Small wafer lines still clean wafers at a sink after polishing, and lose them to residue and handling.
We want to offer them a stand-alone, hand-loaded single-wafer scrubber cleaner.

1. It takes one dry 200 mm wafer (SEMI M1), scrubs both faces from centre to rim, rinses them and spins the wafer dry. Nobody handles it wet.
2. Scrubbing load per face can be set from a light touch to 8 N. Drying speed is at least 2,000 rpm, reached within 3 s.
3. Output: 25 wafers an hour.
4. The wafer arrives level on a hand wand, 5 mm thick, under its back. The chamber's mouth clears 236 x 46 mm with R2 corners. The wafer's resting height is 1,000 to 1,300 mm above the floor.
5. Liquids are pure water and 10 L of chemical carried on board: dilute ammonia, surfactant or isopropanol, at 18 to 40 °C. No metal touches the wafer. A leak of the whole chemical supply stays inside.
6. Air over the drying wafer is ISO class 4.
7. Site services at the rear: 230 V single phase, 20 A; air at 590 to 690 kPa, 12.7 mm tube; nitrogen and water, 9.53 mm tube; chamber exhaust 50.8 mm, cabinet exhaust 152 mm, drain 48.3 mm. Carbon dioxide extinguishing joins on the left by two 9.53 mm tubes.
8. Opening a door to the wafer or the liquids stops spin and dispense. Opening the electrical enclosure cuts its mains.
9. Without floor anchors it passes a doorway 1,100 wide and 2,050 high. Anchored, it stands within 1,300 x 1,300. Dry mass is at most 350 kg.
10. We build 25 a year, for at most 60,000 dollars each in parts and labour, and 10,000 for all tooling.

The maker is an equipment builder with machining, sheet metal, welding, plastics fabrication, panel wiring and clean assembly. It can call on suppliers of castings, mouldings, extrusions, gears, rubber, glass, circuit boards and coatings.

## Design

**Two faces, and nowhere to hold**

The brief wants both faces scrubbed and the same wafer spun dry. I aim for 2,500 rpm, or 262 rad/s. The rim then sees 262² × 0.1 = 6,900 m/s², about 700 g. At 25 an hour each wafer has 144 s, so one chamber should do if its own movements take seconds.

The obvious alternative is two stations: rollers that turn the wafer while it is scrubbed, then a spin dryer. Two bowls of 457 bore with 8 mm walls take 946 of the 1,100 doorway before there is any frame, and something must carry a wet wafer between them. A plain vacuum chuck spins well but hides the back. I choose one chuck that is open underneath.

It has four arms, each with a post that carries a 14 mm PEEK pad at radius 90. For scrubbing the chuck stands still with its arms at 45 degrees, and the lower brush passes between the posts. The pads blow nitrogen, the wafer floats, and four PCTFE rollers keep it central within about 0.5 mm. Vacuum through the same pads holds it dry, at loading and unloading.

For spinning, a PEEK finger on each post swings shut by centrifugal force. Its tail, about 1.5 g at 13 mm below the pivot, pulls with some 11 N at 2,500 rpm. The wafer lies 9 mm above the pivot, so it is pressed with 11 × 13 / 9, about 16 N, less the pull of the finger's head. The price is a weak grip at low speed: at 300 rpm it is (300/2,500)², or 1/69 of that. The drive must therefore start gently and dwell near 300 rpm while the wafer catches up.

**Brushes that also turn the wafer**

A full-length brush across the wafer seems natural. But friction would then act equally on both sides of the centre, and would not turn a floating wafer. It would also make the bay 54 mm deeper. My brushes are 146 long and held at one end. Fully in, they reach 50 past the centre and 96 the other way, so friction turns the wafer. Drawing them back by 50 sweeps everything from centre to rim. Withdrawn, their tips stand 118 from the axis, about 5.5 clear of the turning chuck.

The traverse is 168 long, on two 15 mm rails and a 12 x 4 ball screw. At 80 mm/s it takes 2.1 s. The head rides on a column through a slot in the bowl's floor, with a 60 mm coaming round the slot and a sliding cover above.

One 12 mm air cylinder closes both brushes through a crosshead and two links, so the arms move equally and their weights largely cancel. Open, the sponges are 10 mm apart. The rod side has 85 mm² (12 bore less a 6 rod); at 400 kPa it pulls 34 N. At full squeeze each brush moves 1.33 for each 1 of the rod, which gives 34 / (2 × 1.33) = 12.8 N per brush before gear and seal losses. A precision regulator sets it.

**Wet on the left, dry on the right**

The chamber's works need 528 mm between the frame and the wafer. On a level frame at 886, high enough for the console, the wafer would lie at 1,414, above the limit. So I step the left of the frame down to 632, and the wafer lies at 1,160. Under it is the wet bay with canister, pumps and valves; a partition separates it from the computer and air panel. Console and electrical box stand on the right, above the dry bay.

The bottom is a welded tray. Its wet side holds 555 × 809 × 34 mm, or 15 L, against an 11.4 L canister. Lips on the wet bay's walls shed leaks over the sills into it, and a float switch reports them.

A fan filter unit in the hood blows down through twelve 20 mm holes in the chamber's viewport, past the wafer and out by the exhaust. The rinse arm is 185 long and pivots 185 from the axis, so its nozzle passes over the centre.

**What 25 a year allows**

The bowl decides the tooling budget. A moulded fluoropolymer bowl would be smoother, but a tool of that size would use up the 10,000 dollars for 25 pieces a year. I weld it from PVDF: a routed floor and an 8 mm wall bent hot, with a routed top that lifts off. Polypropylene is cheaper, but it burns readily, and the spray may hold isopropanol. The floor falls 1 degree to the drain.

The same reasoning runs through the rest. The frame is 38 mm square 316L tube, sawn and welded. Skins are 1.5 mm 316L, cut by laser, folded and polished, with inside bends of one thickness. Spindle housing, brush arms and carriage are turned or milled from aluminium bar and plate; castings would need patterns. The chuck's plate, posts, pads and fingers are milled or turned from PEEK, and the gate runs in UHMW-PE guides without grease.

I buy what others make in quantity: a frameless 750 W spin motor with its drive, three steppers, bearings, rails, ball screw, cylinders, sponges, pumps, valves, filters, switchgear, computer and monitor.

**Putting it together**

The frame is welded first, then the bays are fitted out. The tub is bolted in, and cables are laid in its ducts. Meanwhile deck, bowl, spindle, traverse, brush head and rinse arm are built as one module on a bench, where everything can be reached, and lowered onto two ledges in the tub. The hood follows, then console and electrical box with their wiring, the other field cables, and last the panels and doors.

**Against the brief**

1. Brush stroke from centre to rim: met. Turning by friction, cleaning and drying: to be tested. The posts cut the lower rinse jet for about a sixth of each turn (4 × 22 / (2π × 90)), and it lands 3 mm short of the centre.
2. Scrubbing load of 8 N: to be tested, with 12.8 N before losses; so is the light touch. Speed: met, with a drive limit of 2,500 rpm. Time to speed: estimated at 2 s, to be tested.
3. Output: to be tested.
4. Loading: met. The mouth is cut 239 x 49, its R6 corners clear the brief's R2 ones by 0.46, the open gate is level with the sill, and the wafer rests at 1,160. The sill is 8.5 below the wafer, which leaves a 5 mm wand only 3.5, so it needs a steady hand.
5. Canister and spill: met, 11.4 L and 15 L. Only PEEK, PCTFE and sponge touch the wafer: met. Life in the chemicals: to be tested. Neat isopropanol flashes at about 12 °C, and no motor, switch or valve near its vapour is specified as explosion-protected: fire safety isn't shown. Before release, the exhaust's dilution and the hazardous zones must be worked out, and protected types chosen where the zones call for them.
6. Air class: to be tested. The brush bay has no shutter, so parked wet brushes share the wafer's air. If they spoil the count, the bay needs a shutter, which has still to be drawn.
7. Services: met in size and place. The load is about 7 A.
8. Interlocks: met in the circuit, by switches on load door, left door, left side panel and rear hatch. Stopping time: to be tested. The electrical box's door trips the main breaker, but only while the 24 V supply works; the isolator and its leads to that breaker stay live until it is turned off, and the supply cord's end in the box even then: missed in these parts. Before release, the isolator must be coupled to the box's door, so that the door opens only once it is off, and its supply terminals and the cord's end, which stay live, must be shrouded and marked. The isolator sits on the rear wall, and the door's lock is on the right side, 460 mm further forward; a new place for it, a shaft or key lock that joins the two, the way of its leads, and a shroud that clears the spin drive have to be worked out. The model lacks this coupling, shroud and marking. The screwed rear panels have no switch and rely on needing a tool.
9. Doorway: met, 981 wide over side fittings and monitor, and 1,844 high over the screw heads. Anchored: met, 1,172 x 1,172. Mass: estimated at 300 kg, to be weighed.
10. Cost: not costed; parts, labour and tooling have to be priced against both limits before the design is released. Hand loading, one chamber and the absence of moulds and patterns serve it.

Two more trade-offs are mine. Vacuum and nitrogen share one passage through the spindle, so the pads must blow from before the first spray until the wafer is dry. And liquid filters, brushes and chuck are serviced from the left and rear, which need free floor.

design.py (build123d, millimetres) builds the pieces and their assembly, and ends with product, the parts list, where each made piece names the folder of its shop programs. Its other words: bodies: what moves as one, the first standing still; joins: how the copies of a body hold; joints: a tree, each at 0 in the pose drawn; stops: copies that meet at the end of a range; loops: pins that close a linkage; couples: gears, screws, belts and cables; springs: their two ends; order: each copy with the way it comes from, and how far; show: about six seconds of the product at work; along: threaded on before the wire is fixed; yearly: how many are made in a year; spec: the ratings, loads, sizes and flows of such a product; drives: what moves each axis; tools: tool points with their payload; unit: two parts of one bought reducer or screw; harnesses: wires and cables with their ends, holds and runs, cut to length. Part 1 of 12:

FILE: design.py
"""Single-wafer spin scrubber: twin roller brushes, air-bearing spin chuck and rinse arm in a stainless cabinet."""

import math
from functools import cache

from build123d import *


# x runs from the left side, y back from the front face, z up from the floor.
UP, DOWN, FRONT, BACK, LEFT, RIGHT = (0, 0, 1), (0, 0, -1), (0, -1, 0), (0, 1, 0), (-1, 0, 0), (1, 0, 0)
ORIGIN = (0, 0, 0)
CLEAR = {3: 3.4, 4: 4.5, 5: 5.5, 6: 6.6, 8: 9, 10: 11, 12: 12.5, 16: 16.5, 22: 22.3}  # holes for screws and panel threads
PITCH = {3: 0.5, 4: 0.7, 5: 0.8, 6: 1, 8: 1.25, 10: 1.5, 12: 1.75, 16: 2}  # ISO 261, coarse
FINE, GLAND_PITCH, TAP_RUN_OUT, DRILL_POINT = 1, 1.5, 2.5, 140  # pitch of the fittings and of cable glands; pitches drilled under a blind thread; degrees
CLINCH_HOLE = {4: 5.4, 6: 8.7}
STANDOFF_HOLE = {3: 4.2, 4: 7.1}
RIVET_HOLE, RIVET_L, RIVET_BULGE = {4: 6, 5: 7, 6: 9}, {4: 9.5, 5: 11, 6: 13}, 1.5  # blind rivet nuts, as set in a wall of 3
WASHER = {3: (7, 3.2, 0.5), 5: (10, 5.3, 1)}  # ISO 7089
SHEET, STOUT, PLATE = 1.5, 2, 3  # gauges, each bent at an inside radius of one thickness
RELIEF = 0.5  # between the bends at a pan's corner
FOAM, FOAM_BED, END_PLAY = 3, 2, 0.15  # closed-cell EPDM gaskets, free and squeezed; end float of what runs between faces
TIGHT, PIN_FIT, SEAT_FIT, SLIP = 0.08, 0.02, 0.015, 0.04  # on the diameter: plastic on a knurl, dowel holes, N7 bearing seats, play of slip and glued fits
LEAD_IN = 0.5  # chamfer of seats and shaft ends

# Frame
WIDTH, DEPTH = 914, 889
SILL_Z, STEP_Z, FRAME_Z, HOOD_Z, ROOF_Z = 70, 632, 886, 1060, 1828
HOOD_W, HOOD_D = 532, 650
TUBE, TUBE_WALL, TUBE_R = 38, 3, 4
MID = TUBE / 2
SILL_TOP = SILL_Z + TUBE
SPAN_X, SPAN_Y = WIDTH - 2 * TUBE, DEPTH - 2 * TUBE
PLUG, PLUG_H = TUBE - 2 * TUBE_WALL, 12
FEET = [(MID, MID, 225), (WIDTH - MID, MID, 311), (WIDTH - MID, DEPTH - MID, 50), (MID, DEPTH - MID, 130)]  # x, y, heading of the bracket
FOOT_D, FOOT_H, FOOT_STUD, FOOT_TOP = 60, 14, 12, 100
ANCHOR_W, ANCHOR_T, ANCHOR_RISE, ANCHOR_HEEL, ANCHOR_KNEE, ANCHOR_TOE, ANCHOR_CORNER = 76, 6, 37, -22, 47, 192, 16
ANCHOR_HOLES = [(84, 0), (110, -24), (110, 24), (135, 0), (160, -24), (160, 24)]  # for the pallet's screws in transit, and the site's floor anchors
TRAY_H = 36  # the wet side holds 15 L
TRAY_DRAIN_AT, TRAY_BOSS = (300, 815), (16, 22, 10)  # the boss's spigot, collar and height
TRAY_Z = SILL_TOP - TRAY_H
PLINTH_Z = TRAY_Z + STOUT + TRAY_H
WET_PLINTH, WET_PLINTH_AT = (500, 720), (320, 420, PLINTH_Z)
DRY_PLINTH, DRY_PLINTH_AT = (250, 460), (748, 340, PLINTH_Z)
PARTITION_X, PARTITION_LIP, PARTITION_FOOT = 600, 55, 28  # dry face, the lip that both doors shut on, the flanges on the rails
GROMMET_D = 50

# Doors and panels
DOOR_T, DOOR_GAP, HINGE_GAP = 20, 3, 4
PIVOT_IN, PIVOT_Y = 15, 10  # door pivot from the post and behind the face
PIVOT_X = (TUBE + PIVOT_IN, WIDTH - TUBE - PIVOT_IN)
PIVOT_D, PIVOT_SHOULDER, BOSS_COLLAR, BOSS_SPIGOT = 8, 5, (14, 2), (10, 8)
MEET_X = HOOD_W + TUBE
LEFT_DOOR = (TUBE + HINGE_GAP, MEET_X - 0.5, SILL_TOP + DOOR_GAP, STEP_Z - TUBE - DOOR_GAP)  # x0, x1, z0, z1
RIGHT_DOOR = (MEET_X + 2.5, WIDTH - TUBE - HINGE_GAP, SILL_TOP + DOOR_GAP, FRAME_Z - TUBE - DOOR_GAP)
HANDLE_AT = (531, 0, 498)
CAM_W, CAM_T, CAM_SQUARE, CAM_THREAD, SHORT_CAM, LONG_CAM = 18, 3, 8, 14, 32, 60
DOOR_CAM = DOOR_T + SHEET  # the cam bears behind the partition's lip
MAGNET_D, STRIKE_T = 16, 1
MAGNET_H = DOOR_T - SHEET - STRIKE_T
BAY_MAGNET, BAY_SWITCH = (585, 550), (556, 400)  # x, z
PANEL_W, PANEL_LIFT = SPAN_Y - 2 * DOOR_GAP, 4
LEFT_PANEL_H, RIGHT_PANEL_H = (z - TUBE - PANEL_LIFT - SILL_TOP for z in (STEP_Z, FRAME_Z))
PANEL_PIN_Y, PANEL_PIN_IN, PANEL_PIN_D, PANEL_PIN_UP = 300, 12, 5, 8
PANEL_HEELS, PANEL_TILT = [(x, DEPTH / 2, SILL_TOP + 2 * SHEET) for x in (2 * SHEET, WIDTH - 2 * SHEET)], 18  # a panel leans out until its pins bind
LATCH_Y, LATCH_DROP = 197, 43  # from the panel's middle and top
LATCH_FLANGE, LATCH_CUP, CUP_DEPTH = (76, 84), (58, 66), 15
PANEL_STOP = (10, 60, 15)
PANEL_SWITCH_Y, HATCH_SWITCH_Z, SWITCH_REACH, SWITCH_BRACKET = 740, 1350, 35, (30, 14)  # the switch stands this far from what its bracket is welded to
REAR_LAP = 28  # rear panels lie this far on the frame
UTILITY_SCREW_X, REAR_SCREW_X = (70, 285, 500), (620, 850)
VENT_SLOT, VENT_PITCH = (60, 6), (72, 16)
LIP_FALL, LIP_FLANGE = 10, 10  # the wet bay's walls shed over the sills into the spill tray: degrees
END_LIP, SIDE_LIP, PARTITION_DRIP = (486, 48), (PANEL_W - 8, 48), (50, 28)  # length, and reach from the wall
END_LIP_X, DOOR_LIP_Z, REAR_LIP_Z, SIDE_LIP_Z = 288, 170, 119.5, 130  # over the door's stay, with room for its key; under the inlet valve

# Tub
TUB_D, TUB_STEP_Z = DEPTH - TUBE, 850
STEP_RAKE = math.degrees(math.atan2(FRAME_Z - TUB_STEP_Z, TUB_D - HOOD_D))  # the step rises to the rear rail
TUB_BOLT_Y = (80, 440, 780)
TUB_OPENING = (440, 700)
RIM_LEDGE, DECK_LEDGE, LEDGE_Y, LEDGE_L = 20, 40, 30, 600
RIM_BOLT_IN, RIM_BOLT_Y, RIM_PIN_Y = 11.5, (450, 590), 110  # the hood's screws lie within reach of its hatch, and two pins hold its front
DECK_BOLT_IN, DECK_BOLT_Y = 33, (70, 590)
COLLAR_D, COLLAR_AT = 152, (400, 742)  # cabinet exhaust, x and z
LOW_FIRE_PORT, HIGH_FIRE_PORT = (720, 730), (485, 1610)  # y, z of the extinguisher's fittings
TAP_AT = (15, 68)  # brass exhaust pressure tap: x, and up the step

# Hood
COVER_D, COVER_H = 457, 13
COVER_SCREWS = [(x, y) for x in (16, HOOD_W - 16) for y in (80, COVER_D - 80)]
HOOD_EYES = [(x, y) for x in (40, HOOD_W - 40) for y in (150, 430)]  # M6 under the cover, for the eye bolts that lift the hood
FAN_UNIT, FAN_UNIT_Y, FAN_UNIT_SCREWS, ROOF_OPENING = (400, 340, 150), COVER_D / 2, (370, 310), (330, 270)
WINDOW_W, WINDOW_H, WINDOW_Z = 381, 340, 1460
WINDOW_PITCH, WINDOW_MARGIN = (93, 82), 16
WINDOW_BAR, GLASS_LAP, GLASS_PLY, GLASS_WIRE, MESH_PITCH = 25, 7, 3, 0.5, 25
GLASS_T = 2 * GLASS_PLY + GLASS_WIRE
REBATE, WINDOW_THREAD = (GLASS_LAP + 1, GLASS_T + 2 * FOAM_BED), 14  # a gasket lies on each face
WINDOW_SCREWS = [(k * WINDOW_PITCH[0], s * (WINDOW_H / 2 + WINDOW_MARGIN)) for s in (-1, 1) for k in range(-2, 3)]
WINDOW_SCREWS += [(s * (WINDOW_W / 2 + WINDOW_MARGIN), k * WINDOW_PITCH[1]) for s in (-1, 1) for k in range(-2, 3)]
HATCH, HATCH_Z, HATCH_LAP = (420, 420), 1530, 24
HATCH_SCREWS = [(i * (HATCH[0] + HATCH_LAP) / 2, j * (HATCH[1] + HATCH_LAP) / 2) for i in (-1, 0, 1) for j in (-1, 0, 1) if i or j]
LAMP_AT, LAMP_W, LAMP_D, LAMP_R, LAMP_END, LAMP_TIER = (39, 0, 1639), 68, 76, 25, 31, 41.5
LAMP_H = 2 * LAMP_END + 3 * LAMP_TIER
LAMP_RIBS, LAMP_RIB_H = 10, 0.3  # round each lens
LAMP_SCREW_Z, LAMP_LEAD = (LAMP_END - 7, LAMP_H - LAMP_END + 7), (-18, 12)
DETECTOR_AT, DETECTOR_PITCH = (400, 1685), 78
LOAD_HINGE_Z, LOAD_DOOR_Z, LOAD_DOOR_T, LOAD_DOOR_LIP = 1090, (1093, 1224), 18, 12
HINGE_L, HINGE_KNUCKLE, HINGE_PIN, HINGE_LEAF, HINGE_T, HINGE_PITCH = 500, 5, 3, 16, 1, 20
PULL_Z, PULL_FLANGE, PULL_CUP, PULL_DEPTH, PULL_PROUD = 1180, (121, 62), (88, 48), 25, 2.5
DOUBLER, DOUBLER_GAP = (260, 80), 3  # behind the pull, on which the open door rests
LOAD_SWING = round(180 - math.degrees(math.atan2(PULL_PROUD, PULL_Z - PULL_FLANGE[1] / 2 - LOAD_HINGE_Z)), 1)
WARNING, WARNING_AT = (165, 64), (109, 0, 1166)
JAMB_Z, JAMB_OPENING, JAMB_OPENING_Z = (1066, 1240), (340, 96), 1174
JAMB_MAGNETS, JAMB_SWITCH = [(50, 1205), (HOOD_W - 50, 1205)], (HOOD_W - 50, 1160)  # x, z

# Console
CONSOLE_X, CONSOLE_D, CONSOLE_LIP, CONSOLE_H, SLOPE = 535, 376, 132, 208, 30
CONSOLE_W, CONSOLE_TOP = WIDTH - CONSOLE_X, FRAME_Z + CONSOLE_H
KNEE_Y = (CONSOLE_H - CONSOLE_LIP) / math.tan(math.radians(SLOPE))
CONSOLE_BOLT_Y, CHEEK_FOOT, HEAD_WAY = (80, 280), 32, 12
CONSOLE_WAY = (CONSOLE_W / 2, CONSOLE_D - GROMMET_D)
EARTH_STUD = (324, 910)  # y, z
LUG_L, LUG_T = 16, 1
TOP_RAIL_X = (HOOD_W + MID, WIDTH - MID)
GAUGES = [(77, 76), (218, 76)]  # from the console's left edge, and up the slope
GAUGE_BEZEL, GAUGE_CASE, GAUGE_FACE, GAUGE_RING, GAUGE_BACK = 121, 102, 98, 24, -62
GAUGE_KNOBS = [(-22, -32), (22, -32)]
DIAL_Z, DIAL_T, DIAL_HUB, DIAL_MASK, SCALE_R, POINTERS = -14, 2, (0, -40), -18, 60, (72, 118)  # the pointers' bearings about the hub
GAUGE_TAG, GAUGE_TAG_UP = (38, 11), 67
START_AT, STOP_AT, OFF_AT = (325, 124), (325, 78), (325, 28)
BUTTON_TRAVEL, BUTTON_BACK, SWITCH_BACK = 3, -42, -22
BEZEL_H, START_H, OFF_H, MUSHROOM_D, MUSHROOM_H = 9, 20, 14, 40, 22
LEGEND_T = 1
HOLDER_X = 724
WIDE_HOLDER, WIDE_HOLDER_Z, HOLDER_SCREW_X = (256, 52), 982, 102
NARROW_HOLDER, NARROW_HOLDER_Z, CARD_PLAY = (180, 28), 936, 0.5
STAND_X, STAND_Y, STAND_W, STAND_D, STAND_H, STAND_FOOT, LIP = 722, 133, 368, 150, 131, 20, 11
LIP_L, TRAY_LIP_L = 348, 330
STAND_SCREWS = [(s * (STAND_W / 2 - 12), y) for s in (-1, 1) for y in (14, STAND_D - 14)]
KEY_TRAY_Y, KEY_TRAY_D, KEY_TRAY_Z, TRAY_EAR = 43, 185, 1170, 18
KEYBOARD, KEYBOARD_AT, KEY_PITCH, KEY_RAKE = (298, 150, 18), (STAND_X, KEY_TRAY_Y + 3 * STOUT, KEY_TRAY_Z), 18.5, 3
MONITOR, MONITOR_AT, MONITOR_SWIVEL, MONITOR_TILT, MONITOR_BACK = (410, 335, 22), (742, 183, 1258), 8.5, 3, 55
SCREEN = (376, 301)
MONITOR_FOOT_AT = (730, 140, CONSOLE_TOP + STAND_H)
MOUSE_AT, MOUSE_HEADING = (797, 152, CONSOLE_TOP), 58
MOUSE_SEAM, MOUSE_SIDE = 0.8, ((-22, -1), (2, 17), (62, 10))  # the groove between its back and its sides, and the line that it follows

# Electrical box
BOX_X, BOX_Y, BOX_W, BOX_L, BOX_H = 535, 378, 363, 504, 562
BOX_FACE_X = BOX_X + BOX_W
BOX_RIM, BOX_DOOR_UP = 22, 12
BOX_SWITCH_IN, HASP, HASP_Y, PADLOCK_HOLE, PADLOCK_Z = 18, (20, 32, 24), -24, 7, 21  # the door's switch from the upper front corner; the lug that the isolator is locked off to
BOX_DOOR_AT = (BOX_FACE_X + FOAM_BED + DOOR_T, BOX_Y + BOX_L / 2, FRAME_Z + (BOX_H + BOX_DOOR_UP) / 2)
BOX_CAM = DOOR_T + FOAM_BED + SHEET
BOX_BOLT_Y, BOX_BOLT_IN = (440, 820), 10
BOX_LOCK = (422, 1177)  # y, z
BOX_HINGE_IN, BOX_HINGE_SCREWS = 10, [110 * k for k in range(-2, 3)]  # from the pin, and along it
BOND_IN, BOND_Z, STUD_L = 60, 1080, 10  # earth studs either side of the hinge
BOX_EARTH, BAY_EARTH, HOOD_EARTH = (680, 1045), (600, 728), (518, 100)  # x, z on the rear wall; y, z on partition and tub; x, and apart across the hood's joint
SPINDLE_EARTH = (200, 900)  # y, z on the tub's side
BOX_FAN_AT, BOX_FAN, BOX_FAN_T, BOX_FAN_HOLE, BOX_FAN_SCREWS = (255, 270), 150, 6, 122, 138  # from the box's front left corner
BOX_WAY, BOX_SLOT = (101, 212), (260, 54)  # under the terminals and the drives
GLAND_PLATE, GLAND_PLATE_AT, GLAND_PLATE_T, GLAND_SEAL_T, GLAND_SEAL_BED = (90, 380), (101, 238), 4, 1.5, 1.3  # shuts both ways; its seal, free and squeezed
GLAND_PLAY, GLAND_GRIP, GLAND_SCREWS = 0.5, 0.4, (72, 344)  # each cable's hole is this much larger in the plate, and smaller in its seal
ISOLATOR_AT, MAINS_AT, BOX_VENT_AT = (250, 460), (250, 330), (220, 90)  # x, z on the box's rear wall
CHASSIS, CHASSIS_SCREWS, STANDOFF_H = (450, 510), (364, 424), 12
DIN_L, DIN_Z, DIN_END = 380, (152, -29, -178), 20  # top-hat rail 35 x 7.5
SHORT_DIN_L, SHORT_DIN_X = 196, -90
WIRE_Z, TIERS = 26, (26, 20, 14)  # where wires enter a device, and the levels of terminal strip and relays, off the plate
DEVICES = {  # rail, places along it, and width, height, depth and poles
    "Main breaker": (0, [160], (36, 85, 75, 2)), "Trip release": (0, [132.5], (18, 85, 75, 2)), "Mains filter": (0, [98], (50, 100, 75, 3)), "Branch breaker": (0, [63.5, 45, 26.5], (18, 85, 75, 2)),
    "Drive breaker": (0, [8], (18, 85, 75, 2)), "Contactor": (0, [-32.5], (45, 80, 90, 5)), "Safety relay": (0, [-75.5], (22.5, 100, 115, 4)), "Power supply": (0, [-142], (63, 125, 115, 8)),
    "Spin drive": (1, [142], (70, 135, 150, 6)), "Stepper drive": (1, [71, 32, -7], (30, 110, 100, 3)), "Motion controller": (1, [-111], (130, 100, 70, 13)),
    "Trip relay": (1, [-34], (6, 80, 94, 1)), "Terminal strip": (2, [SHORT_DIN_X], (170, 56, 48, 25)),
}
RAISED, RAIL_RISE, RAISED_DIN_L, DIN_T = ("Power supply", "Spin drive"), 75, 96, 1  # on rails of their own, in front of the ducts, so that air rises through them
WIRE_ARCH = ((22, WIRE_Z + RAIL_RISE + DIN_T), (-18, 40))  # their wires turn back behind them: past their edge, and off the plate
END_CLAMP = (8, 45, 36, 1)
CLAMPED = {"Main breaker": [1], "Contactor": [1], "Safety relay": [-1, 1], "Power supply": [-1, 1], "Spin drive": [-1, 1], "Stepper drive": [-1, 1], "Motion controller": [-1, 1],
           "Terminal strip": [-1, 1]}  # the sides on which an end clamp stands
BOARD, BOARD_T, BOARD_R, BOARD_AT, BOARD_SCREWS, BOARD_HOLE = (160, 100), 1.6, 2, (92, -198), (150, 90), 3.2
BOARD_PLUGS, BOARD_PLUG_Y, BOARD_PLUG_H, BOARD_PITCH = {"sensors": -38, "status": 23, "chain": 48, "supply": 62}, 41, 7, 3.5

# Door stays: a slotted bar turns on the door, and slides under a wave washer on the frame
STAY_BAR, STAY_SLOT, STAY_WASHER, WAVE_WASHER = (180, 18), (36, 10.3), (16, 8.2, 0.5), (16, 8.4, 0.5)  # between centres, and wide; the slot's start and width
STAY_BUSH, BUSH_FLANGE = (10, 8.1, 2.7), (15, 0.8)
STAY_BLOCK, STAY_PAD, STAY_PAD_L, STAY_ON_DOOR, STAY_ON_FRAME, STAY_IN, SILL_BLOCK_Y = (30, 15), 10, 140, 85, 120, 11, 29
LOW_STAY_Z, BOX_STAY_Z = LEFT_DOOR[2] + SHEET + STAY_PAD, FRAME_Z + BOX_DOOR_UP + SHEET + STAY_PAD
BOX_PIN = (BOX_FACE_X + FOAM_BED / 2, BOX_Y + BOX_L + HINGE_KNUCKLE / 2)
DOOR_STAYS = {  # hinge, pin on the door, pin on the frame
    **{door: [Vector(x + side * along, y, LOW_STAY_Z) for along, y in ((0, PIVOT_Y), (STAY_ON_DOOR, STAY_IN), (STAY_ON_FRAME, SILL_BLOCK_Y))]
       for door, x, side in zip(("left door", "right door"), PIVOT_X, (1, -1))},
    "box door": [Vector(x, BOX_PIN[1] - along, BOX_STAY_Z)
                 for along, x in ((0, BOX_PIN[0]), (STAY_ON_DOOR, BOX_DOOR_AT[0] - STAY_IN), (STAY_ON_FRAME, BOX_FACE_X - SHEET - STAY_BLOCK[1] / 2))],
}

# Chamber: sizes about the spindle's axis, heights from the floor
AXIS_X, AXIS_Y = HOOD_W / 2, 292
DECK_Z, DECK_T, DECK_HALF, DECK_Y = 952, 8, 239, (-270, 352)
DECK_TOP = DECK_Z + DECK_T
DECK_WAYS, DECK_WAY_D, DECK_NOTCH = [(206, -192), (-195, 310), (-196, -233)], 32, (20, 12)  # for the hood's lines
DECK_EYES = [(-215, -185), (190, -245), (-190, 245), (190, 245)]  # M8, for the eye bolts that lift the process module
BOWL_R, BOWL_WALL, BAY_HALF, BAY_BACK = 228.5, 8, 131, 345
BOWL_OUT = BOWL_R + BOWL_WALL
BOWL_FLOOR, FLOOR_FALL, FLOOR_T, FLOOR_RIM = 25, 1, 20, 8  # plate, degrees, thickness on the axis and under the wall
BOWL_LAND, BOWL_PLAY, WELD_PLAY, BOWL_NOOK = 2, 0.3, 0.1, 12  # outside the wall; round the spigots; on the standpipes; where bowl and bay meet
BAY_MOUTH = math.floor(math.sqrt(BOWL_R**2 - (BAY_HALF + BOWL_WALL) ** 2))
WALL_ARC = 360 - 2 * math.degrees(math.asin((BAY_HALF + BOWL_WALL) / BOWL_R))
BOWL_THREAD, GLAND_THREAD, SPRAY_HOLE = 12.5, 10, 6.5
WALL_Z, WALL_TOP = DECK_TOP + FLOOR_RIM, 1262
BOWL_SCREWS = [(-120, -165), (120, -165), (-205, -20), (150, 20), (-105, 170), (105, 90)]
TOP_T, TOP_SPIGOT, TOP_BORE = 15, 5, 306
VIEWPORT_Z, VIEWPORT_D, VIEWPORT_T, KNOB_R, KNOBS = WALL_TOP + TOP_T - TOP_SPIGOT, 356, 6, 166, 6
HOSE_SLEEVE, SLEEVE_UP, SLEEVE_BEND = 19, 18, 64  # the two hoses on the chamber's top run in soft sleeves
ELBOW_THREAD, ELBOW_STEM, ELBOW_REACH = 16, 18, 30
PURGE_BEARING, PURGE_UP, PURGE_JET, PURGE_LEAD = 12, 35, 6, 55  # drying nitrogen, over the wafer's middle
WASH_AT, WASH_JET = (99, -182), 1.5  # washes the empty bowl's wall
WASH_TIP, WASH_RAKE, WASH_RISER = (12, 28), 20, (90, 130, 780)  # the tip's diameter and its jet's depth; degrees down; where its tube rises through the tub
SADDLE, PURGE_SADDLE, WASH_SADDLE = (10, 26, 45), (198, -28, -42), 171  # size; x, y and heading; from the wash elbow
SADDLE_R, SADDLE_SEAT, SADDLE_PLAY = 3, 3, 0.2  # each is welded in a pocket
INLET_D, INLET_R, INLETS = 20, 125, 12  # clean air holes in the viewport
WAFER_D, WAFER_T, WAFER_Z = 200, 0.725, 1160  # SEMI M1
SLIT, SLIT_R = (239, 49), 6  # clears slit 200, 236 x 46, inside the cutter's corners
SLIT_Z, SLIT_FALL, SLIT_STEP = WAFER_Z + 16, 3, 3  # a level wand passes over the sill and under the wafer; the sill falls into the bowl: degrees, and the step down to the wall
NECK_Y, NECK_HALF, NECK_H, NECK_DEPTH = -245, 160, 90, 54
GATE, GATE_T, GATE_PLAY, GATE_STROKE, GATE_TAIL, GATE_NUT = (284, 80), 15, 0.5, 80, 30, 3
GATE_Y = NECK_Y - GATE_PLAY - GATE_T / 2
GATE_ROD_Z = DECK_Z + 22 + GATE_STROKE  # shoulder of the ISO 6432 rod
GATE_PORTS = [(22, 0, -7), (22, 0, -GATE_STROKE - 49)]  # on its cylinder
GATE_TOP, GATE_LEAD_IN = 55, (2, 30)  # the open gate's top edge is level with the sill, and still lies on the seal; its bevel's depth and degrees
GATE_SEAL, GATE_SEAL_R, GATE_CORD, SEAL_GROOVE = (251, 61), 12, (4, 2.8), (3.7, 2.5)  # centre line and its corners; the hollow cord; width and depth of the groove, whose walls grip it
ROD_THREAD, JOINT_D, JOINT_L, JOINT_THREAD = 16, 18, 27, 14  # the floating joint between rod and gate
GUIDE_L, GUIDE_T, GUIDE_LAP, GUIDE_PLAY, GUIDE_SCREW_X, GUIDE_SCREW_Z = 150, 21, 8, 0.2, 152, (-30, 26)  # the lower screw lies in the guide's middle
GUIDE_WAY = (4, GATE_PLAY + GATE_T + GUIDE_PLAY)  # the groove's flanks, from the neck's face
GATE_TONGUE = NECK_Y - GUIDE_WAY[0] - GUIDE_PLAY - GATE_Y
TOWER_D, TOWER_WALL, TOWER_TOP = 75, 5.5, 1052
EXHAUST_AT, EXHAUST_D, EXHAUST_TOP, EXHAUST_Z, EXHAUST_BEND, EXHAUST_TAP_Z = (-30, 150), 50.8, 1056, 742, 100, 855  # 2 inch tube
EXHAUST_PORT, EXHAUST_PORT_Z, BAFFLE_D, BAFFLE_SKIRT, BAFFLE_SOCKET, BAFFLE_ROOF = 25, 1030, 76, 42, 12, 6
BARB_THREAD, BARB_L, TAP_BOSS = 5, 14, (10, 8)
TAP_BOSS_R = EXHAUST_D / 2 - PLATE + TAP_BOSS[1]
DRAIN_AT, DRAIN_D, DRAIN_TOP, DRAIN_Z = (-95, 305), 48.3, 974, 210  # 1 1/2 inch pipe
STUB_Z, STUB_LEAD, PIPE_WALL, TRAP_H, TRAP_OUTLET, SOCKET = 895, 2, 3, 160, 50, 25
COUPLING_D, COUPLING_L, CLIP_W, CLIPS_APART = 58, 50, 12, 28
DOWN_PIPE_Z, OUTLET_Y = PLINTH_Z + TRAP_H - SOCKET, AXIS_Y + DRAIN_AT[1] + TRAP_OUTLET

# Spindle and chuck: heights from the deck's underside
NECK_D, HOUSING_D, FLANGE_D, FLANGE_T, FLANGE_PCD, CAP_PCD = 60, 96, 130, 13, 114, 86
HOUSING_Z, HOUSING_BORE, CAP_T, CAP_SPIGOT = (-95, 90), 37, 20, 5
SPINDLE_BEARING, BEARING_Z = (20, 42, 12), (-105, 78)  # 6004
LIP_SEAL, PRELOAD_H = (30, 7), 2
CREEP_RING, CREEP_GROOVE = (42, 1.5), (44.5, 2)  # keeps the sliding outer ring from turning
CREEP_Z = BEARING_Z[0] + SPINDLE_BEARING[2] / 2
SEAL_CAP_T, SEAL_CAP_PCD, SEAL_CAP_GRIP, SEAL_SHOULDER, SEAL_RELIEF = 10, 51, 6, 28, 1
STATOR, ROTOR, MOTOR_Z, WINDING_ROOM = (76, 44), (43, 24), (-80, -20), (70, 5)
LEAD_Z, LEAD_THREAD, LEAD_SEAT, LEAD_FLAT, SPINDLE_STUD = -85, 12, 46, 20, 10  # the motor cable's gland on its flat; the earth stud's free length
SPINDLE_Z, SPINDLE_BORE, SPINDLE_WAIST, ENCODER_SEAT = (-142, 134), 5, 26, 15
ENCODER_D, ENCODER_H, ENCODER_EARS = 44, 22, 28
UNION_D, UNION_L, UNION_HEX, UNION_THREAD, UNION_DEPTH = 28, 44, 8, 10, 12
UNION_PORT, UNION_GAS_PORT = (16, 0, -14), (0, -16, -14)  # vacuum and nitrogen, which share the way from here to the pads
VACUUM_VALVE, VACUUM_PILOT = (20, 34), (40, 0, 14)  # shuts the vacuum line off at the union: body and length; its pilot port
STAY_W, STAY_FOOT, STAY_Y, STAY_SCREW_Y, STAY_SCREW_X = 26, 46, 24, 37, 7
CAP_Z = HOUSING_Z[0] - CAP_T
UNION_Z = SPINDLE_Z[0] - UNION_HEX - 1 - UNION_L / 2
HUB_D, HUB_Z, HUB_PCD, HUB_SET_Z, HUB_FLAT = 50, (106, 140), 36, 123, (1, 10)
SEAL_LAND_Z = HUB_Z[0] - 2
O_RING, O_RING_SEAT = (8, 1.5), 1.2
O_RING_OUT = O_RING[0] + 2 * O_RING[1]
SUPPORT_RING, SUPPORT_RING_SEAT = (4, 1), 0.8
SUPPORT_RING_OUT = SUPPORT_RING[0] + 2 * SUPPORT_RING[1]
SPLASH_D, SPLASH_BORE, SPLASH_WALL, SPLASH_DROP, SPLASH_T, SPLASH_Z, HUB_COLLAR = 92, 52, 4, 25, 8, 109, 56
SPIN_R, SPIN_ARM_W, SPIN_T, SPIN_BOSS, SPIN_PASSAGE, PLUG_DEPTH, SUPPORT_BORE = 112, 22, 16, 64, 3.3, 22, 2.5
PLUG_L = 20  # each passage's plug ends flush with its riser, so that there is no blind leg
SPIN_ARMS = (45, 135, 225, 315)  # indexed so that the brushes pass between two arms
SPIN_REGISTER = 3
PAD_R, PAD_D, PAD_H, PAD_STUB, PAD_NECK, PAD_BORE, PAD_RECESS = 90, 14, 4, (6, 14), (4.6, 2), 2, (10, 0.3)
PAD_ORIFICE = (0.5, 1.5)  # each pad's own restrictor, so that a pad that the wafer nears builds up pressure
SUPPORT_Z = DECK_Z + HUB_Z[1] + SPIN_T
SUPPORT_H, SUPPORT_POST, PLATFORM_T, SUPPORT_SCREW_Y = WAFER_Z - PAD_H - SUPPORT_Z, 14, 8, 6.5
COUNTERWEIGHT = (15, SPIN_ARM_W, 28)  # along the arm, across it, and high
WEIGHT_STOP = SPIN_R - PAD_R - COUNTERWEIGHT[0] / 2
ROLLER_D, ROLLER_H, ROLLER_PIN, ROLLER_BORE, ROLLER_PLAY, ROLLER_HEAD = 10, 8, 5.4, 5.5, 0.3, (7, 1.5)
ROLLER_PIN_L, ROLLER_SCREW = ROLLER_H + ROLLER_PLAY + ROLLER_HEAD[1], 3.1
ROLLER_R = WAFER_D / 2 + ROLLER_PLAY + ROLLER_D / 2  # the rollers stand round a 200 mm wafer
ROLLER_ASIDE = 8  # each roller stands beside its finger
ROLLER_AT = (math.sqrt(ROLLER_R**2 - ROLLER_ASIDE**2) - PAD_R, ROLLER_ASIDE)
FINGER_R, FINGER_DROP, FINGER_T, FINGER_SLOT, FINGER_OPEN = 101.5, 9, 4, 4.6, 12  # the pivot from the axis and under the wafer; thickness and slot; degrees from gripping to open
FINGER_TAIL, FINGER_HEAD, FINGER_HEEL, FINGER_LIP = (9.5, -28), (3.5, 13.5), (0.2, 4), (1.5, 10.5, 30)  # outer corners; the heel's gap and height; the lip's lap, height and rise in degrees
FINGER_PIN, FINGER_BORE, FINGER_SEAT = (2, 20), 2.1, 1.95
FINGER_AT = (FINGER_R - PAD_R, 0, WAFER_Z - FINGER_DROP - SUPPORT_Z)

# Brush head: origin on its front face, between the brushes
TRAVERSE, BRUSH_PARK = 168, 118  # stroke, and the tips' distance from the axis when withdrawn
BRUSH_D, BRUSH_L, CORE_D, FLINGER_D, FLINGER_T, FLINGER_GAP, CORE_END, CORE_SEAT = 38, 146, 20, 32, 7.5, 2.5, 11, 5
CORE_RECESS, CORE_THREAD, SHIELD_D, SHIELD_T, SPONGE_BORE = 8, 8, 34, 1.5, 18
TIP_SHIELD, TIP_HUB, TIP_PLAY = (31, 1.5), (14, 8), 0.1  # covers each sponge's end toward the wafer: disc; hub and its depth from the tip
V_RING, V_RING_W, V_RING_PRESS = (23, 31), 6, 0.3  # VA-22: its seat and lip, fitted width, and how far its bore and lip are drawn into what they press on
V_RING_Y = -SHIELD_T - V_RING_W
BRUSH_REACH = BRUSH_L + FLINGER_T + FLINGER_GAP
HEAD_Y, HEAD_Z = BRUSH_PARK + BRUSH_REACH, WAFER_Z + WAFER_T / 2
HEAD_X, HEAD_HALF, HEAD_D, HEAD_WALL, HEAD_RIM, HEAD_LAND, HEAD_SCREW_IN = (-102, 126), 59, 63, 8, 13, 2, 4.5
HEAD_SCREWS = [(x, s * (HEAD_HALF - HEAD_SCREW_IN)) for x in (-93, -23, 47, 117) for s in (-1, 1)]
MODULE, IDLER_TEETH, PINION_TEETH, BACKLASH, GEAR_W = 1, 40, 32, 0.15, 8
ARM_L, AXLE_Z = MODULE * (IDLER_TEETH + PINION_TEETH) / 2, MODULE * IDLER_TEETH / 2
ARM_Y, ARM_TIP, ARM_OPEN, ARM_HUB_R, ARM_BOSS_R, ARM_TIP_R = (10, 36), 62, 6.5, 11, 16, 5
AXLE_D, AXLE_Y, SLEEVE_D, IDLER_HUB, PINION_HUB, IDLER_DIMPLE = 8, (2, 65.5), 12, 18, (22, 8), (3.1, 1.5)
AXLE_BORE, AXLE_SEAT = AXLE_D + 0.05, AXLE_D - 0.05  # reamed to run on the ground bar; drilled for its knurled end
BRUSH_BEARING, COLLAR, DRIVE_PIN, DRIVE_PIN_Y = (12, 24, 6), (15, 1.5), (3, 16), -4.3  # 6901
ARM_W, BRUSH_STEM, DRIVE_SLOT = ARM_Y[1] - ARM_Y[0], BRUSH_BEARING[0] - SLIP, (3.1, 3.5)
GEAR_Y = ARM_Y[1] + 1
SHAFT_END, PINION_SET_Y = GEAR_Y + GEAR_W + PINION_HUB[1], GEAR_Y + GEAR_W + PINION_HUB[1] / 2
BRUSH_SLOT = (17.5, 24.5)  # the shafts' way in the front wall
LINK_L, LINK_W, LINK_T, LINK_PIN, LINK_Z, FORK, FORK_DEPTH = 25, 9, 4, 4, 5.5, 4.3, 7
LINK_Y, LINK_BORE = sum(ARM_Y) / 2, LINK_PIN + 0.05
TIP_X, TIP_Z = ARM_L - ARM_TIP * math.cos(math.radians(ARM_OPEN)), AXLE_Z + ARM_TIP * math.sin(math.radians(ARM_OPEN))
LINK_ANGLE = math.degrees(math.asin((TIP_Z - LINK_Z) / LINK_L))
CROSS_X = TIP_X - LINK_L * math.cos(math.radians(LINK_ANGLE))
CROSSHEAD, CROSS_W, CROSS_H = (-17, 5), 12, 21
SQUEEZE_Y, SQUEEZE_L, SQUEEZE_LUG = 41, 45, (6, 22)  # the stop screw that limits how far the brushes close
CLAMP_STROKE, CLAMP_BODY, CLAMP_L, CLAMP_SCREWS = 10, 25, 27, 15.5
CLAMP_X = HEAD_X[0] + HEAD_WALL
CLAMP_PORTS, HOSE_SLOT, HOSE_SLOT_Y = [(-3, 6), (3, 20)], (20, 12), 30  # across and along the cylinder; the hoses' way from the column to the gear well
BRUSH_MOTOR_X, BRUSH_MOTOR_Y, MOTOR_BAY = 92, 42.5, (64, 28)
PURGE_HOLE = (-13, 24.5)  # in the motor plate, under the motor; the purge hose is pushed into it
MOUNT_SCREWS = [(x, s * 35.5) for x in (5, 19) for s in (-1, 1)]
HEAD_PULLEY_Y = 46

# Steppers and belts: NEMA 17, 2 mm pitch
STEPPER, STEPPER_L, STEPPER_SCREWS, STEPPER_PILOT, STEPPER_SHAFT, STEPPER_REACH, STEPPER_THREAD, STEPPER_ENCODER = 42, 34, 31, 22, 5, 18, 4.5, (36, 14)
BELT_PITCH, BELT_W, BELT_T, SMALL_TEETH, LARGE_TEETH, TAKE_UP = 2, 6, 1, 20, 48, 2
PULLEY_HUB, PULLEY_FACE, FLAT = 6, 7, 0.5
PULLEY_L = PULLEY_HUB + PULLEY_FACE + 2

# Traverse
COLUMN_X, COLUMN_IN, COLUMN_D, COLUMN_WALL, COLUMN_L = 84, 32, 25, 3, 187
COLUMN_Y = HEAD_Y + COLUMN_IN
COLUMN_FLANGE, COLUMN_FLANGE_T, COLUMN_GASKET, COLUMN_SCREWS, FLANGE_THREAD = (64, 54), 4, 0.5, 42, 9.5
COLUMN_TOP = HEAD_Z - HEAD_HALF - COLUMN_GASKET
COLUMN_FOOT, COLUMN_SEAT, COLUMN_STOCK = COLUMN_TOP - COLUMN_L, 22, 1  # it stands on a shoulder of this bore in the carriage, and is faced to length after welding
KEY, KEY_Z, KEY_SINK, KEYWAY = (3, 14), 11, 1.8, 1.4  # DIN 6885 A 3 x 3, which sets the head's heading: its middle over the foot, and the depths in column and carriage
SLOT_W, COAMING_WALL, COAMING_H = 29, 6, 60
SLOT_AT = (COLUMN_X, COLUMN_Y - TRAVERSE / 2)
SLOT_COVER_W, SLOT_COVER_H, SLOT_COVER_END, SLOT_COVER_Z = 50, 22, 24, DECK_TOP + COAMING_H + 2 + SHEET
UPSTAND_Y, UPSTAND_H = 20, 32  # the cover's rear end, which draws the way cover out over the slot behind the column
WAY_L, WAY_INSIDE, WAY_FOLD, WAY_FOLDS = BAY_BACK - COLUMN_Y - UPSTAND_Y, 45, 20, 6  # shut; each fold opens to 32
WAY_SCREWS, WAY_SCREW_Z = (34, 66), 26  # front and rear
RAIL_X, RAIL_Y, RAIL_L, RAIL, RAIL_PITCH, RAIL_GRIP = (34, 134), 78, 240, (15, 10), 40, 5.5
RAIL_SCREW_Y = [RAIL_PITCH * (k + 0.5) for k in range(RAIL_L // RAIL_PITCH)]
RUNNER, RUNNER_SCREWS, RUNNER_Y = (32, 59, 16), 25, COLUMN_Y - 27
CARRIAGE_X, CARRIAGE_Y, CARRIAGE_T, CARRIAGE_LUG, CARRIAGE_BOSS = (16, 209), (-62, 8), 25, (20, 31), 7
CARRIAGE_TOP = DECK_Z - RUNNER[2]
CLAMP_SCREW_Y, CLAMP_SLIT, RUNNER_GRIP, COUNTERBORE_M3 = 23, 2, 8.5, 6.5
SCREW_X, SCREW_DROP, SCREW_D, SCREW_LEAD, JOURNAL = 187, 25, 12, 4, 8
SCREW_Z = DECK_Z - SCREW_DROP
NUT_D, NUT_BORE, NUT_L, NUT_FLANGE, NUT_SCREWS = 22, 22.1, 35, (42, 30, 8), 32
PILLOW, PILLOW_Y, PILLOW_SCREWS, PILLOW_GRIP = (70, 24, 43), (32, 322), 52, 24
DRIVE_MOTOR_Y, DRIVE_MOUNT_W, DRIVE_MOUNT_FOOT, DRIVE_MOUNT_SCREWS = -8, 56, 30, (40, 20)
SHAFT_COUPLING, SHAFT_COUPLING_Y = (20, 25), 1
HOME_Y, HOME_H, HOME_SCREWS = COLUMN_Y + 4, 8, 30
FRONT_BUFFER = (20, 14, COLUMN_Y + CARRIAGE_Y[0] - NUT_FLANGE[2] - TRAVERSE - PILLOW_Y[0] - PILLOW[1])
REAR_BUFFER = (28, 14, PILLOW_Y[1] - COLUMN_Y - CARRIAGE_Y[1])
COLUMN_BORE = COLUMN_D - 2 * COLUMN_WALL
HEAD_LINES, HEAD_LOOM = (4, 5.7, 3.2, 3.2), 9.8  # purge, motor cable, clamp shut and clamp open; the four together, as the grips squeeze them
GRIP_FLANGE, GRIP_VENT, GRIP_VENT_AT = 21, 2.5, (-5, 5)  # the purge leaves the head down the column, into the exhausted tub

LOOP_SPAN, LOOP_DROP = 140, 20  # their loop hangs between the column and a grip on the tub's side
LOOP_AT = (AXIS_X + COLUMN_X + LOOP_SPAN, AXIS_Y + SLOT_AT[1], 715)
LOOP_BRACKET = (40, 40, 20)  # leg, width, and reach past the grip

# Rinse arm and spray pipes
SWING_L, SWING_BEARING, SWING = 185, 150, 95  # the pivot stands one arm's length from the axis, at this bearing
SWING_AT = (SWING_L * math.cos(math.radians(SWING_BEARING)), SWING_L * math.sin(math.radians(SWING_BEARING)))
PIVOT_BEARING, PIVOT_HOUSING, PIVOT_PCD, SWING_MOTOR_Y = (12, 28, 8), (54, 50), 44, -60  # 6001
SWING_PLATE_Z = DECK_Z - PIVOT_HOUSING[1]
SWING_SHAFT, SWING_SHAFT_TOP, SWING_BORE, SWING_SOCKET, SWING_SOCKET_D, SWING_TAIL = 15, 1125, 6, 10, 9.6, 34
SWING_SPACER = 3.5
STANDPIPE_D, STANDPIPE_TOP, SWING_CAP, SWING_CAP_Z, CAP_SKIRT = 25, 1090, (36, 30), 1075, 18
RINSE_PIPE, RINSE_TOP, RINSE_END, RINSE_BEND = 9.53, 1245, 1195, 25
SPRAY_PIPE, SPRAY_WALL, SPRAY_R, SPRAY_BEND, SPRAY_Z, SPRAY_RAKE, SPRAY_REACH = 6.35, 1.2, 195, 15, 915, 20, 58
LOWER_KNEE, LOWER_SHORT = 1100, 3  # the lower jet meets the wafer's back this far before its centre, and sweeps over it
LOWER_RAKE = math.degrees(math.atan2(WAFER_Z - LOWER_KNEE, SPRAY_R - LOWER_SHORT))
SPRAY_PIPES = [(-24, 1226, -SPRAY_RAKE), (-64, LOWER_KNEE, LOWER_RAKE)]  # over and under the wafer, both aimed at the axis, past the indexed supports: bearing, knee, rake
DRIP_BEARING, DRIP_Z, DRIP_TURN, DRIP_END = 137, 1234, (-60, 300), BRUSH_PARK - 1  # the brushes' pipe passes over the head, and comes forward over the parked sponges
DRIP_HOLE, DRIP_Y, PIPE_PLUG = 1, [BRUSH_PARK + 6 + 15 * k for k in range(10)], (3.9, 3, 1.5)  # 0.5 L/min falls from it at 1 m/s; the plug's spigot, its length, and the head
TEE_TURN = 80
NOZZLE_TIP, THREAD_SPARE = 14, 2
NOZZLES = {RINSE_PIPE: (19, 1.058, 2.5), SPRAY_PIPE: (13, 0.907, 1.2)}  # 3/8-24 and 1/4-28 UNF: diameter and depth of the socket, pitch, orifice
FITTING_L, FITTING_GRIP, TEE_Z, TEE_REACH = 30, 12, -9, 20

# Fluids and computer
CANISTER_AT, CANISTER_D, CANISTER_H, RING_H = (200, 240), 229, 340, 30
RING_BORE, RING_GAP = CANISTER_D + 2, 1
CANISTER_GAS, CANISTER_OUTLET = (56, 0, CANISTER_H + 24), (-56, 24, CANISTER_H + 14)
PILOT, QUARTER, THREE_EIGHTHS, HALF_INCH = 4, 6.35, 9.53, 12.7  # tubes
SMALL_PORT, LARGE_PORT, WET_PORT = 5, 10, 12  # M5, M10 x 1, M12 x 1
PORT_PITCH = {SMALL_PORT: PITCH[SMALL_PORT], LARGE_PORT: FINE, WET_PORT: FINE}
CONNECTOR_L, PORT_DEPTH, TUBE_SOCKET = {SMALL_PORT: 16, LARGE_PORT: 20, WET_PORT: 22}, {SMALL_PORT: 6, LARGE_PORT: 9, WET_PORT: 10}, 8
FOOT_T, PORT_Z = 6, 20  # mounting feet, and ports off their panel
PUMPS, PUMP_SCREWS, PUMP_H = [(362, 385), (362, 691)], (90, 130), 130  # chemical, water
PUMP_INLET, PUMP_OUTLET, PUMP_AIR = (-55, 0, 25), (0, 0, PUMP_H + 20), (35, 0, 66)
FLOAT_AT, FLOAT_HOLE, FLOAT_SCREWS, FLOAT_TOP = (520, 750), 26, 40, 14
COMPUTER, COMPUTER_SCREWS, COMPUTER_PORTS = (176, 396, 254), (200, 340), [(26 * n - 62, -50) for n in range(5)]
WET_PANEL, WET_PANEL_AT, WET_PANEL_SCREWS, WET_PANEL_T = (280, 90), (670, 340), (250, 66), 12
FILTERS, FILTER_SCREWS, FILTER_OUT, FILTER_PORT = [(76, 0), (-76, 0)], 96, 44, 75  # chemical, water
METER_PANEL, METER_PANEL_AT, METER_PANEL_SCREWS = (430, 380), (295, 315), (400, 350)
DISPENSE_X, WASH_VALVE = [70 * (2.5 - n) for n in range(6)], 3  # a meter and a valve each: chemical, lower spray, upper spray, bowl wash, rinse arm, brush flush
METERS, METER_SCREWS, METER, METER_PORT, METER_NEEDLE = [(x, 24) for x in DISPENSE_X], 44, (30, 120, 38), 74, 46
VALVES, VALVE_SCREWS, VALVE_PORT, VALVE_H, VALVE_PILOT = [(x, 151) for x in DISPENSE_X], 54, 36, 78, (0, 28, 46)
HEADER_AT, HEADER_L, HEADER_Y, HEADER_T, HEADER_SCREWS = (-35, -165), 330, (-24, 20), 32, (210, -15)  # feeds the five water meters
HEADER_PORTS, GALLERY, BRANCH = [x - HEADER_AT[0] for x in DISPENSE_X[1:]], 8, 6
HEADER_DEPTH = HEADER_L / 2 + max(HEADER_PORTS) + GALLERY / 2
DRY_PANEL, DRY_PANEL_AT, DRY_PANEL_T, DRY_PANEL_OFF, DRY_PANEL_NOTCH = (440, 460), (620, 460), 6, 50, (-75, -80)
DRY_PANEL_SCREWS, DRY_WINDOW, DRY_WINDOW_Z = [(-165, 215), (205, 215), (205, -215), (-50, -215)], (148, 44), 68
MANIFOLD_AT, MANIFOLD, MANIFOLD_SCREWS, GALLERY_Y, GALLERY_Z, OUTLET_Z = (-65, -32), (328, 60, 40), 312, 10, 27, 14
STATIONS = {  # from front to rear: the tube, and the gallery that feeds it: air (-1) or nitrogen (1)
    "vacuum valve": (PILOT, -1), "drying": (QUARTER, 1), "gate down": (PILOT, -1), "gate up": (PILOT, -1), "pads": (PILOT, 1), "venturi": (PILOT, 1),
    "clamp open": (HEAD_LINES[3], -1), "head purge": (HEAD_LINES[0], 1), "clamp shut": (HEAD_LINES[2], -1),
    **{f"valve {n}": (PILOT, -1) for n in range(len(VALVES), 0, -1)}, "chemical pump": (QUARTER, -1), "canister": (QUARTER, 1), "water pump": (QUARTER, -1),
}
THROTTLE, CHECK, SIDE_PORT = "swivelling needle throttle", "check valve", "swivelling 4 mm branch"  # what a connector may carry; a needle sets the cylinders' speeds and the nitrogen's flows
FITTED_WITH = {**dict.fromkeys(("gate down", "gate up", "clamp open", "clamp shut", "pads", "head purge", "drying"), THROTTLE), "union gas": CHECK, "pump 2": SIDE_PORT}
FACE_RING, FACE_GROOVE, FACE_COLLAR = (WET_PORT, 1.5), (15.8, 1.15), (19, 3)  # the O-ring under each screwed liquid fitting
SOLENOID, SOLENOID_PITCH, SOLENOID_SCREWS, SUPPLY_HOLE, OUTLET_HOLE, STRIP = (15, 54, 26), 16, 44, 3, 3.5, (302, 18, 13)
STATION_X, STRIP_FOOT = {name: (n + 0.5 - len(STATIONS) / 2) * SOLENOID_PITCH for n, name in enumerate(STATIONS)}, 9
GALLERY_DEPTH = MANIFOLD[0] / 2 + max(STATION_X.values()) + GALLERY / 2
REGULATORS, REGULATOR_SCREWS, REGULATOR_W = [(175, -190), (175, MANIFOLD_AT[1] + GALLERY_Y)], 60, 42  # air, nitrogen
DUMP_AT, DUMP_COIL = (75, REGULATORS[0][1]), (22, 30, 33)
VENTURI_AT, VENTURI, VENTURI_SCREWS, VENTURI_SWITCH = (MANIFOLD_AT[0] + STATION_X["venturi"], 100), (24, 66, 30), 64, 24
VENTURI_PORTS = 8  # between its suction and its exhaust
GAS_FILTERS, GAS_FILTER, GAS_FILTER_SCREWS = {name: (MANIFOLD_AT[0] + STATION_X[name], 180) for name in ("drying", "pads")}, (15, 80), 30  # after the last valve of the gas that meets the wafer
SEPARATOR_AT, SEPARATOR_W, SEPARATOR_DROP = (AXIS_X + 82, AXIS_Y, DECK_Z + UNION_Z + UNION_PORT[2]), 40, 120  # in line with the union's port
SEPARATOR_FOOT, SEPARATOR_SCREWS = (0, 30, -30), 60
TRAP_INLET, DUCT_VENT_Y = (0, -60, 120), {"ejector vent": 720, "canister vent": 760}  # where the separator drains, and where gas that has met liquid is let out
CANISTER_VALVE, INLET_VALVE_L, INLET_PILOT = (36, 30), 60, (55, 26, 23)
FORCE_AT, FORCE_BODY, FORCE_SCREWS = (MANIFOLD_AT[0] + STATION_X["clamp shut"], 180), (26, 40, 30), 48  # the regulator that sets the brushes' force
GAS_PORT_X = PARTITION_X + DRY_PANEL_OFF + DRY_PANEL_T + GALLERY_Z
WATER_PORT, AIR_PORT, NITROGEN_PORT = (205, PLINTH_Z + PUMP_INLET[2]), *[(GAS_PORT_X, DRY_PANEL_AT[1] + z) for _, z in REGULATORS]  # x, z; each in line with what it feeds

# Ways of the lines
WIRE_BEND, DUCT_BEND, CABLE_BEND, HOSE_BEND = 3, 4, 6, 8  # radius of the centre line, in diameters, where there is room
CABLE_WAY, LANE_PITCH = (670, 810), 7  # y, z through partition and tub; the cables lie in lanes about its middle
CROSSINGS = {"motors": (0, 12), "hood": (3, -3), "arm": (15, 3), "sensors": (-12, 0), "earth": (-12, -12), "gauges": (0, -15)}  # where each passes, from that middle
AIR_WAY, PILOT_WAY = [(DRY_PANEL_AT[0] + MANIFOLD_AT[0] + side * len(STATIONS) / 4 * SOLENOID_PITCH, z) for side, z in ((-1, DECK_Z + UNION_Z + UNION_PORT[2]), (1, 540))]
CANISTER_VALVE_RISE = PILOT_WAY[1] - PLINTH_Z - CANISTER_GAS[2]
HOSE_WAY, SMALL_WAY_D, SMALL_WAYS = (142, 24), 12, [(66, BAY_SWITCH[1]), (FLOAT_AT[1], 170)]  # slot between centres, and wide; leads of door switch and float
BOX_DUCT, TRUNK_DUCT, TUB_DUCT = (30, 60, 8, 12.5), (40, 60, 10, 20), (40, 40, 10, 20)  # wide, high, slot, pitch
DUCT_WALL, DUCT_ROOT, DUCT_END, LID_T, LID_SKIRT, LID_BARB = 2, 10, 20, 1.5, 4.5, 0.8
DUCT_Z, RISER_X, TRUNK_Y, SIDE_DUCT_Y, CROSS_DUCT_X = (240, 64, -122), 210, 450, 375, 290
GAUGE_GAP = (-280, -220)  # where the gauges' tubes drop into the trunk
TRUNK_X, SIDE_DUCT_X = 630, 509.5  # the lanes' middles
MAINS_LANES, CONTROL_LANES, LANE_SLANT = (-1, 5, 4.6, 8), (1, 7, 3.2, 31), 35  # in the box: front (-1) or rear riser, wires in a layer, pitch, first layer; the length in which a wire finds its lane
PILOT_SLANT, COMB_LEAD, BARB_TURN_Y = 48, 25, 580  # where lines turn
DUCTS = {  # length, section, and where fingers are broken out: side, from, to
    "Wire duct": (386, BOX_DUCT, []),
    "Riser duct": (CHASSIS[1], BOX_DUCT, [(side, z - BOX_DUCT[0] / 2, z + BOX_DUCT[0] / 2) for side in (-1, 1) for z in DUCT_Z]),
    "Trunk duct": (720, TRUNK_DUCT, [(1, *GAUGE_GAP), (1, -120, -60), (-1, -140, -40), (1, 0, 280), (-1, 140, 160), (-1, 260, 320)]),
    "Side duct": (440, TUB_DUCT, []),
    "Cross duct": (370, TRUNK_DUCT, [(1, 0, 60)]),
}
DUCT_BAR, DUCT_BAR_AT = (20, 10), (698, 792)  # y, z of its face
COMB, COMB_HOLE, COMB_LANES, COMB_SCREWS, COMB_THREAD = (138, 30, 12), 7.2, [58.5 + 10 * k for k in range(8)], 18, 12
LEAD_GUIDE, LEAD_WINDOW, GUIDE_HOLE, GUIDE_PITCH = (146, 48, COMB[2]), (80, 24), 5, 14  # each lead is tied to the web between two holes in the front bar
GUIDE_LANES = {lead: sum(COMB_LANES) / len(COMB_LANES) + k * GUIDE_PITCH for k, lead in enumerate(("computer", "network", "vacuum switch", "valves", "desk"), -2)}
WET_COMB_Y, TUB_COMB_Y, DRY_COMB_Z = (456, 315), (362, 245), (660, 515)
CLIP_STUD = (13, 1, 7)  # the stud's flange, its thickness, and length
RAIL_CLIP_X = 502
TIE_MOUNT, TIE_SLOT, TIE_SEAT = (14, 10, 14.5), (5.5, 2), (6, 7)  # the tie passes under its bridges; bore and height of the seat for a screw
DOOR_TIE_Z, FLOAT_TIE_Z, CONSOLE_TIE_X, DESK_TIE_X, DESK_TIE_Z = (740, 610, 480), (720, 570, 420, 270), (710, 830), (700, 740), 980
EARTH_TIE_X, TUB_TIE, PANEL_TIE_Y, HEAD_TIE_X, HEAD_TIE_UP = (690, 830), (630, 775), 700, (-44, 46), 5.5  # on the box's front; on the tub's side; on the left tub rail; in the head, and above its floor
HEAD_PAD, HEAD_PAD_X, HEAD_TIE_THREAD = 4, (35, 55), 7  # the head's wall is thicker under these mounts, so that their threads stay blind
BUTTON_TIE, GAUGE_TIE = (130, 935), (790, 935)  # y, z on the cheek; x, z on the console's front
SWITCH_TIE_X, SWITCH_DROP, BOX_TIE_X, FAN_TIE_X, FAN_TIE_Y = (800, 700), (650, 1320), 680, 640, (700, 790)  # in the box
MOTOR_TIE_Y, MOTOR_TIE_Z, FRONT_TIE_Y, ARM_TIE_Y, ARM_TIE_Z = (590, 485, 380), 880, (95, 45), (570, 420), 785
MOTOR_TIE_DROP = 34  # the first tie holds the motor cables down, clear of the tub's step
ARM_TIE_UP, TRAVERSE_TIE, GATE_TIE = 50, (450, 855), (400, 922)  # under the arm's motor; y, z on the tub's side; x, z on its front
STEP_TIE, HATCH_TIES, RACEWAY_TIE, HOOD_TIE_Y, HOOD_TIE_Z = (60, 1010), ((100, 1120), (90, 1240)), (19, 1250), (520, 380, 240, 100), 1790  # x, z on the rear wall
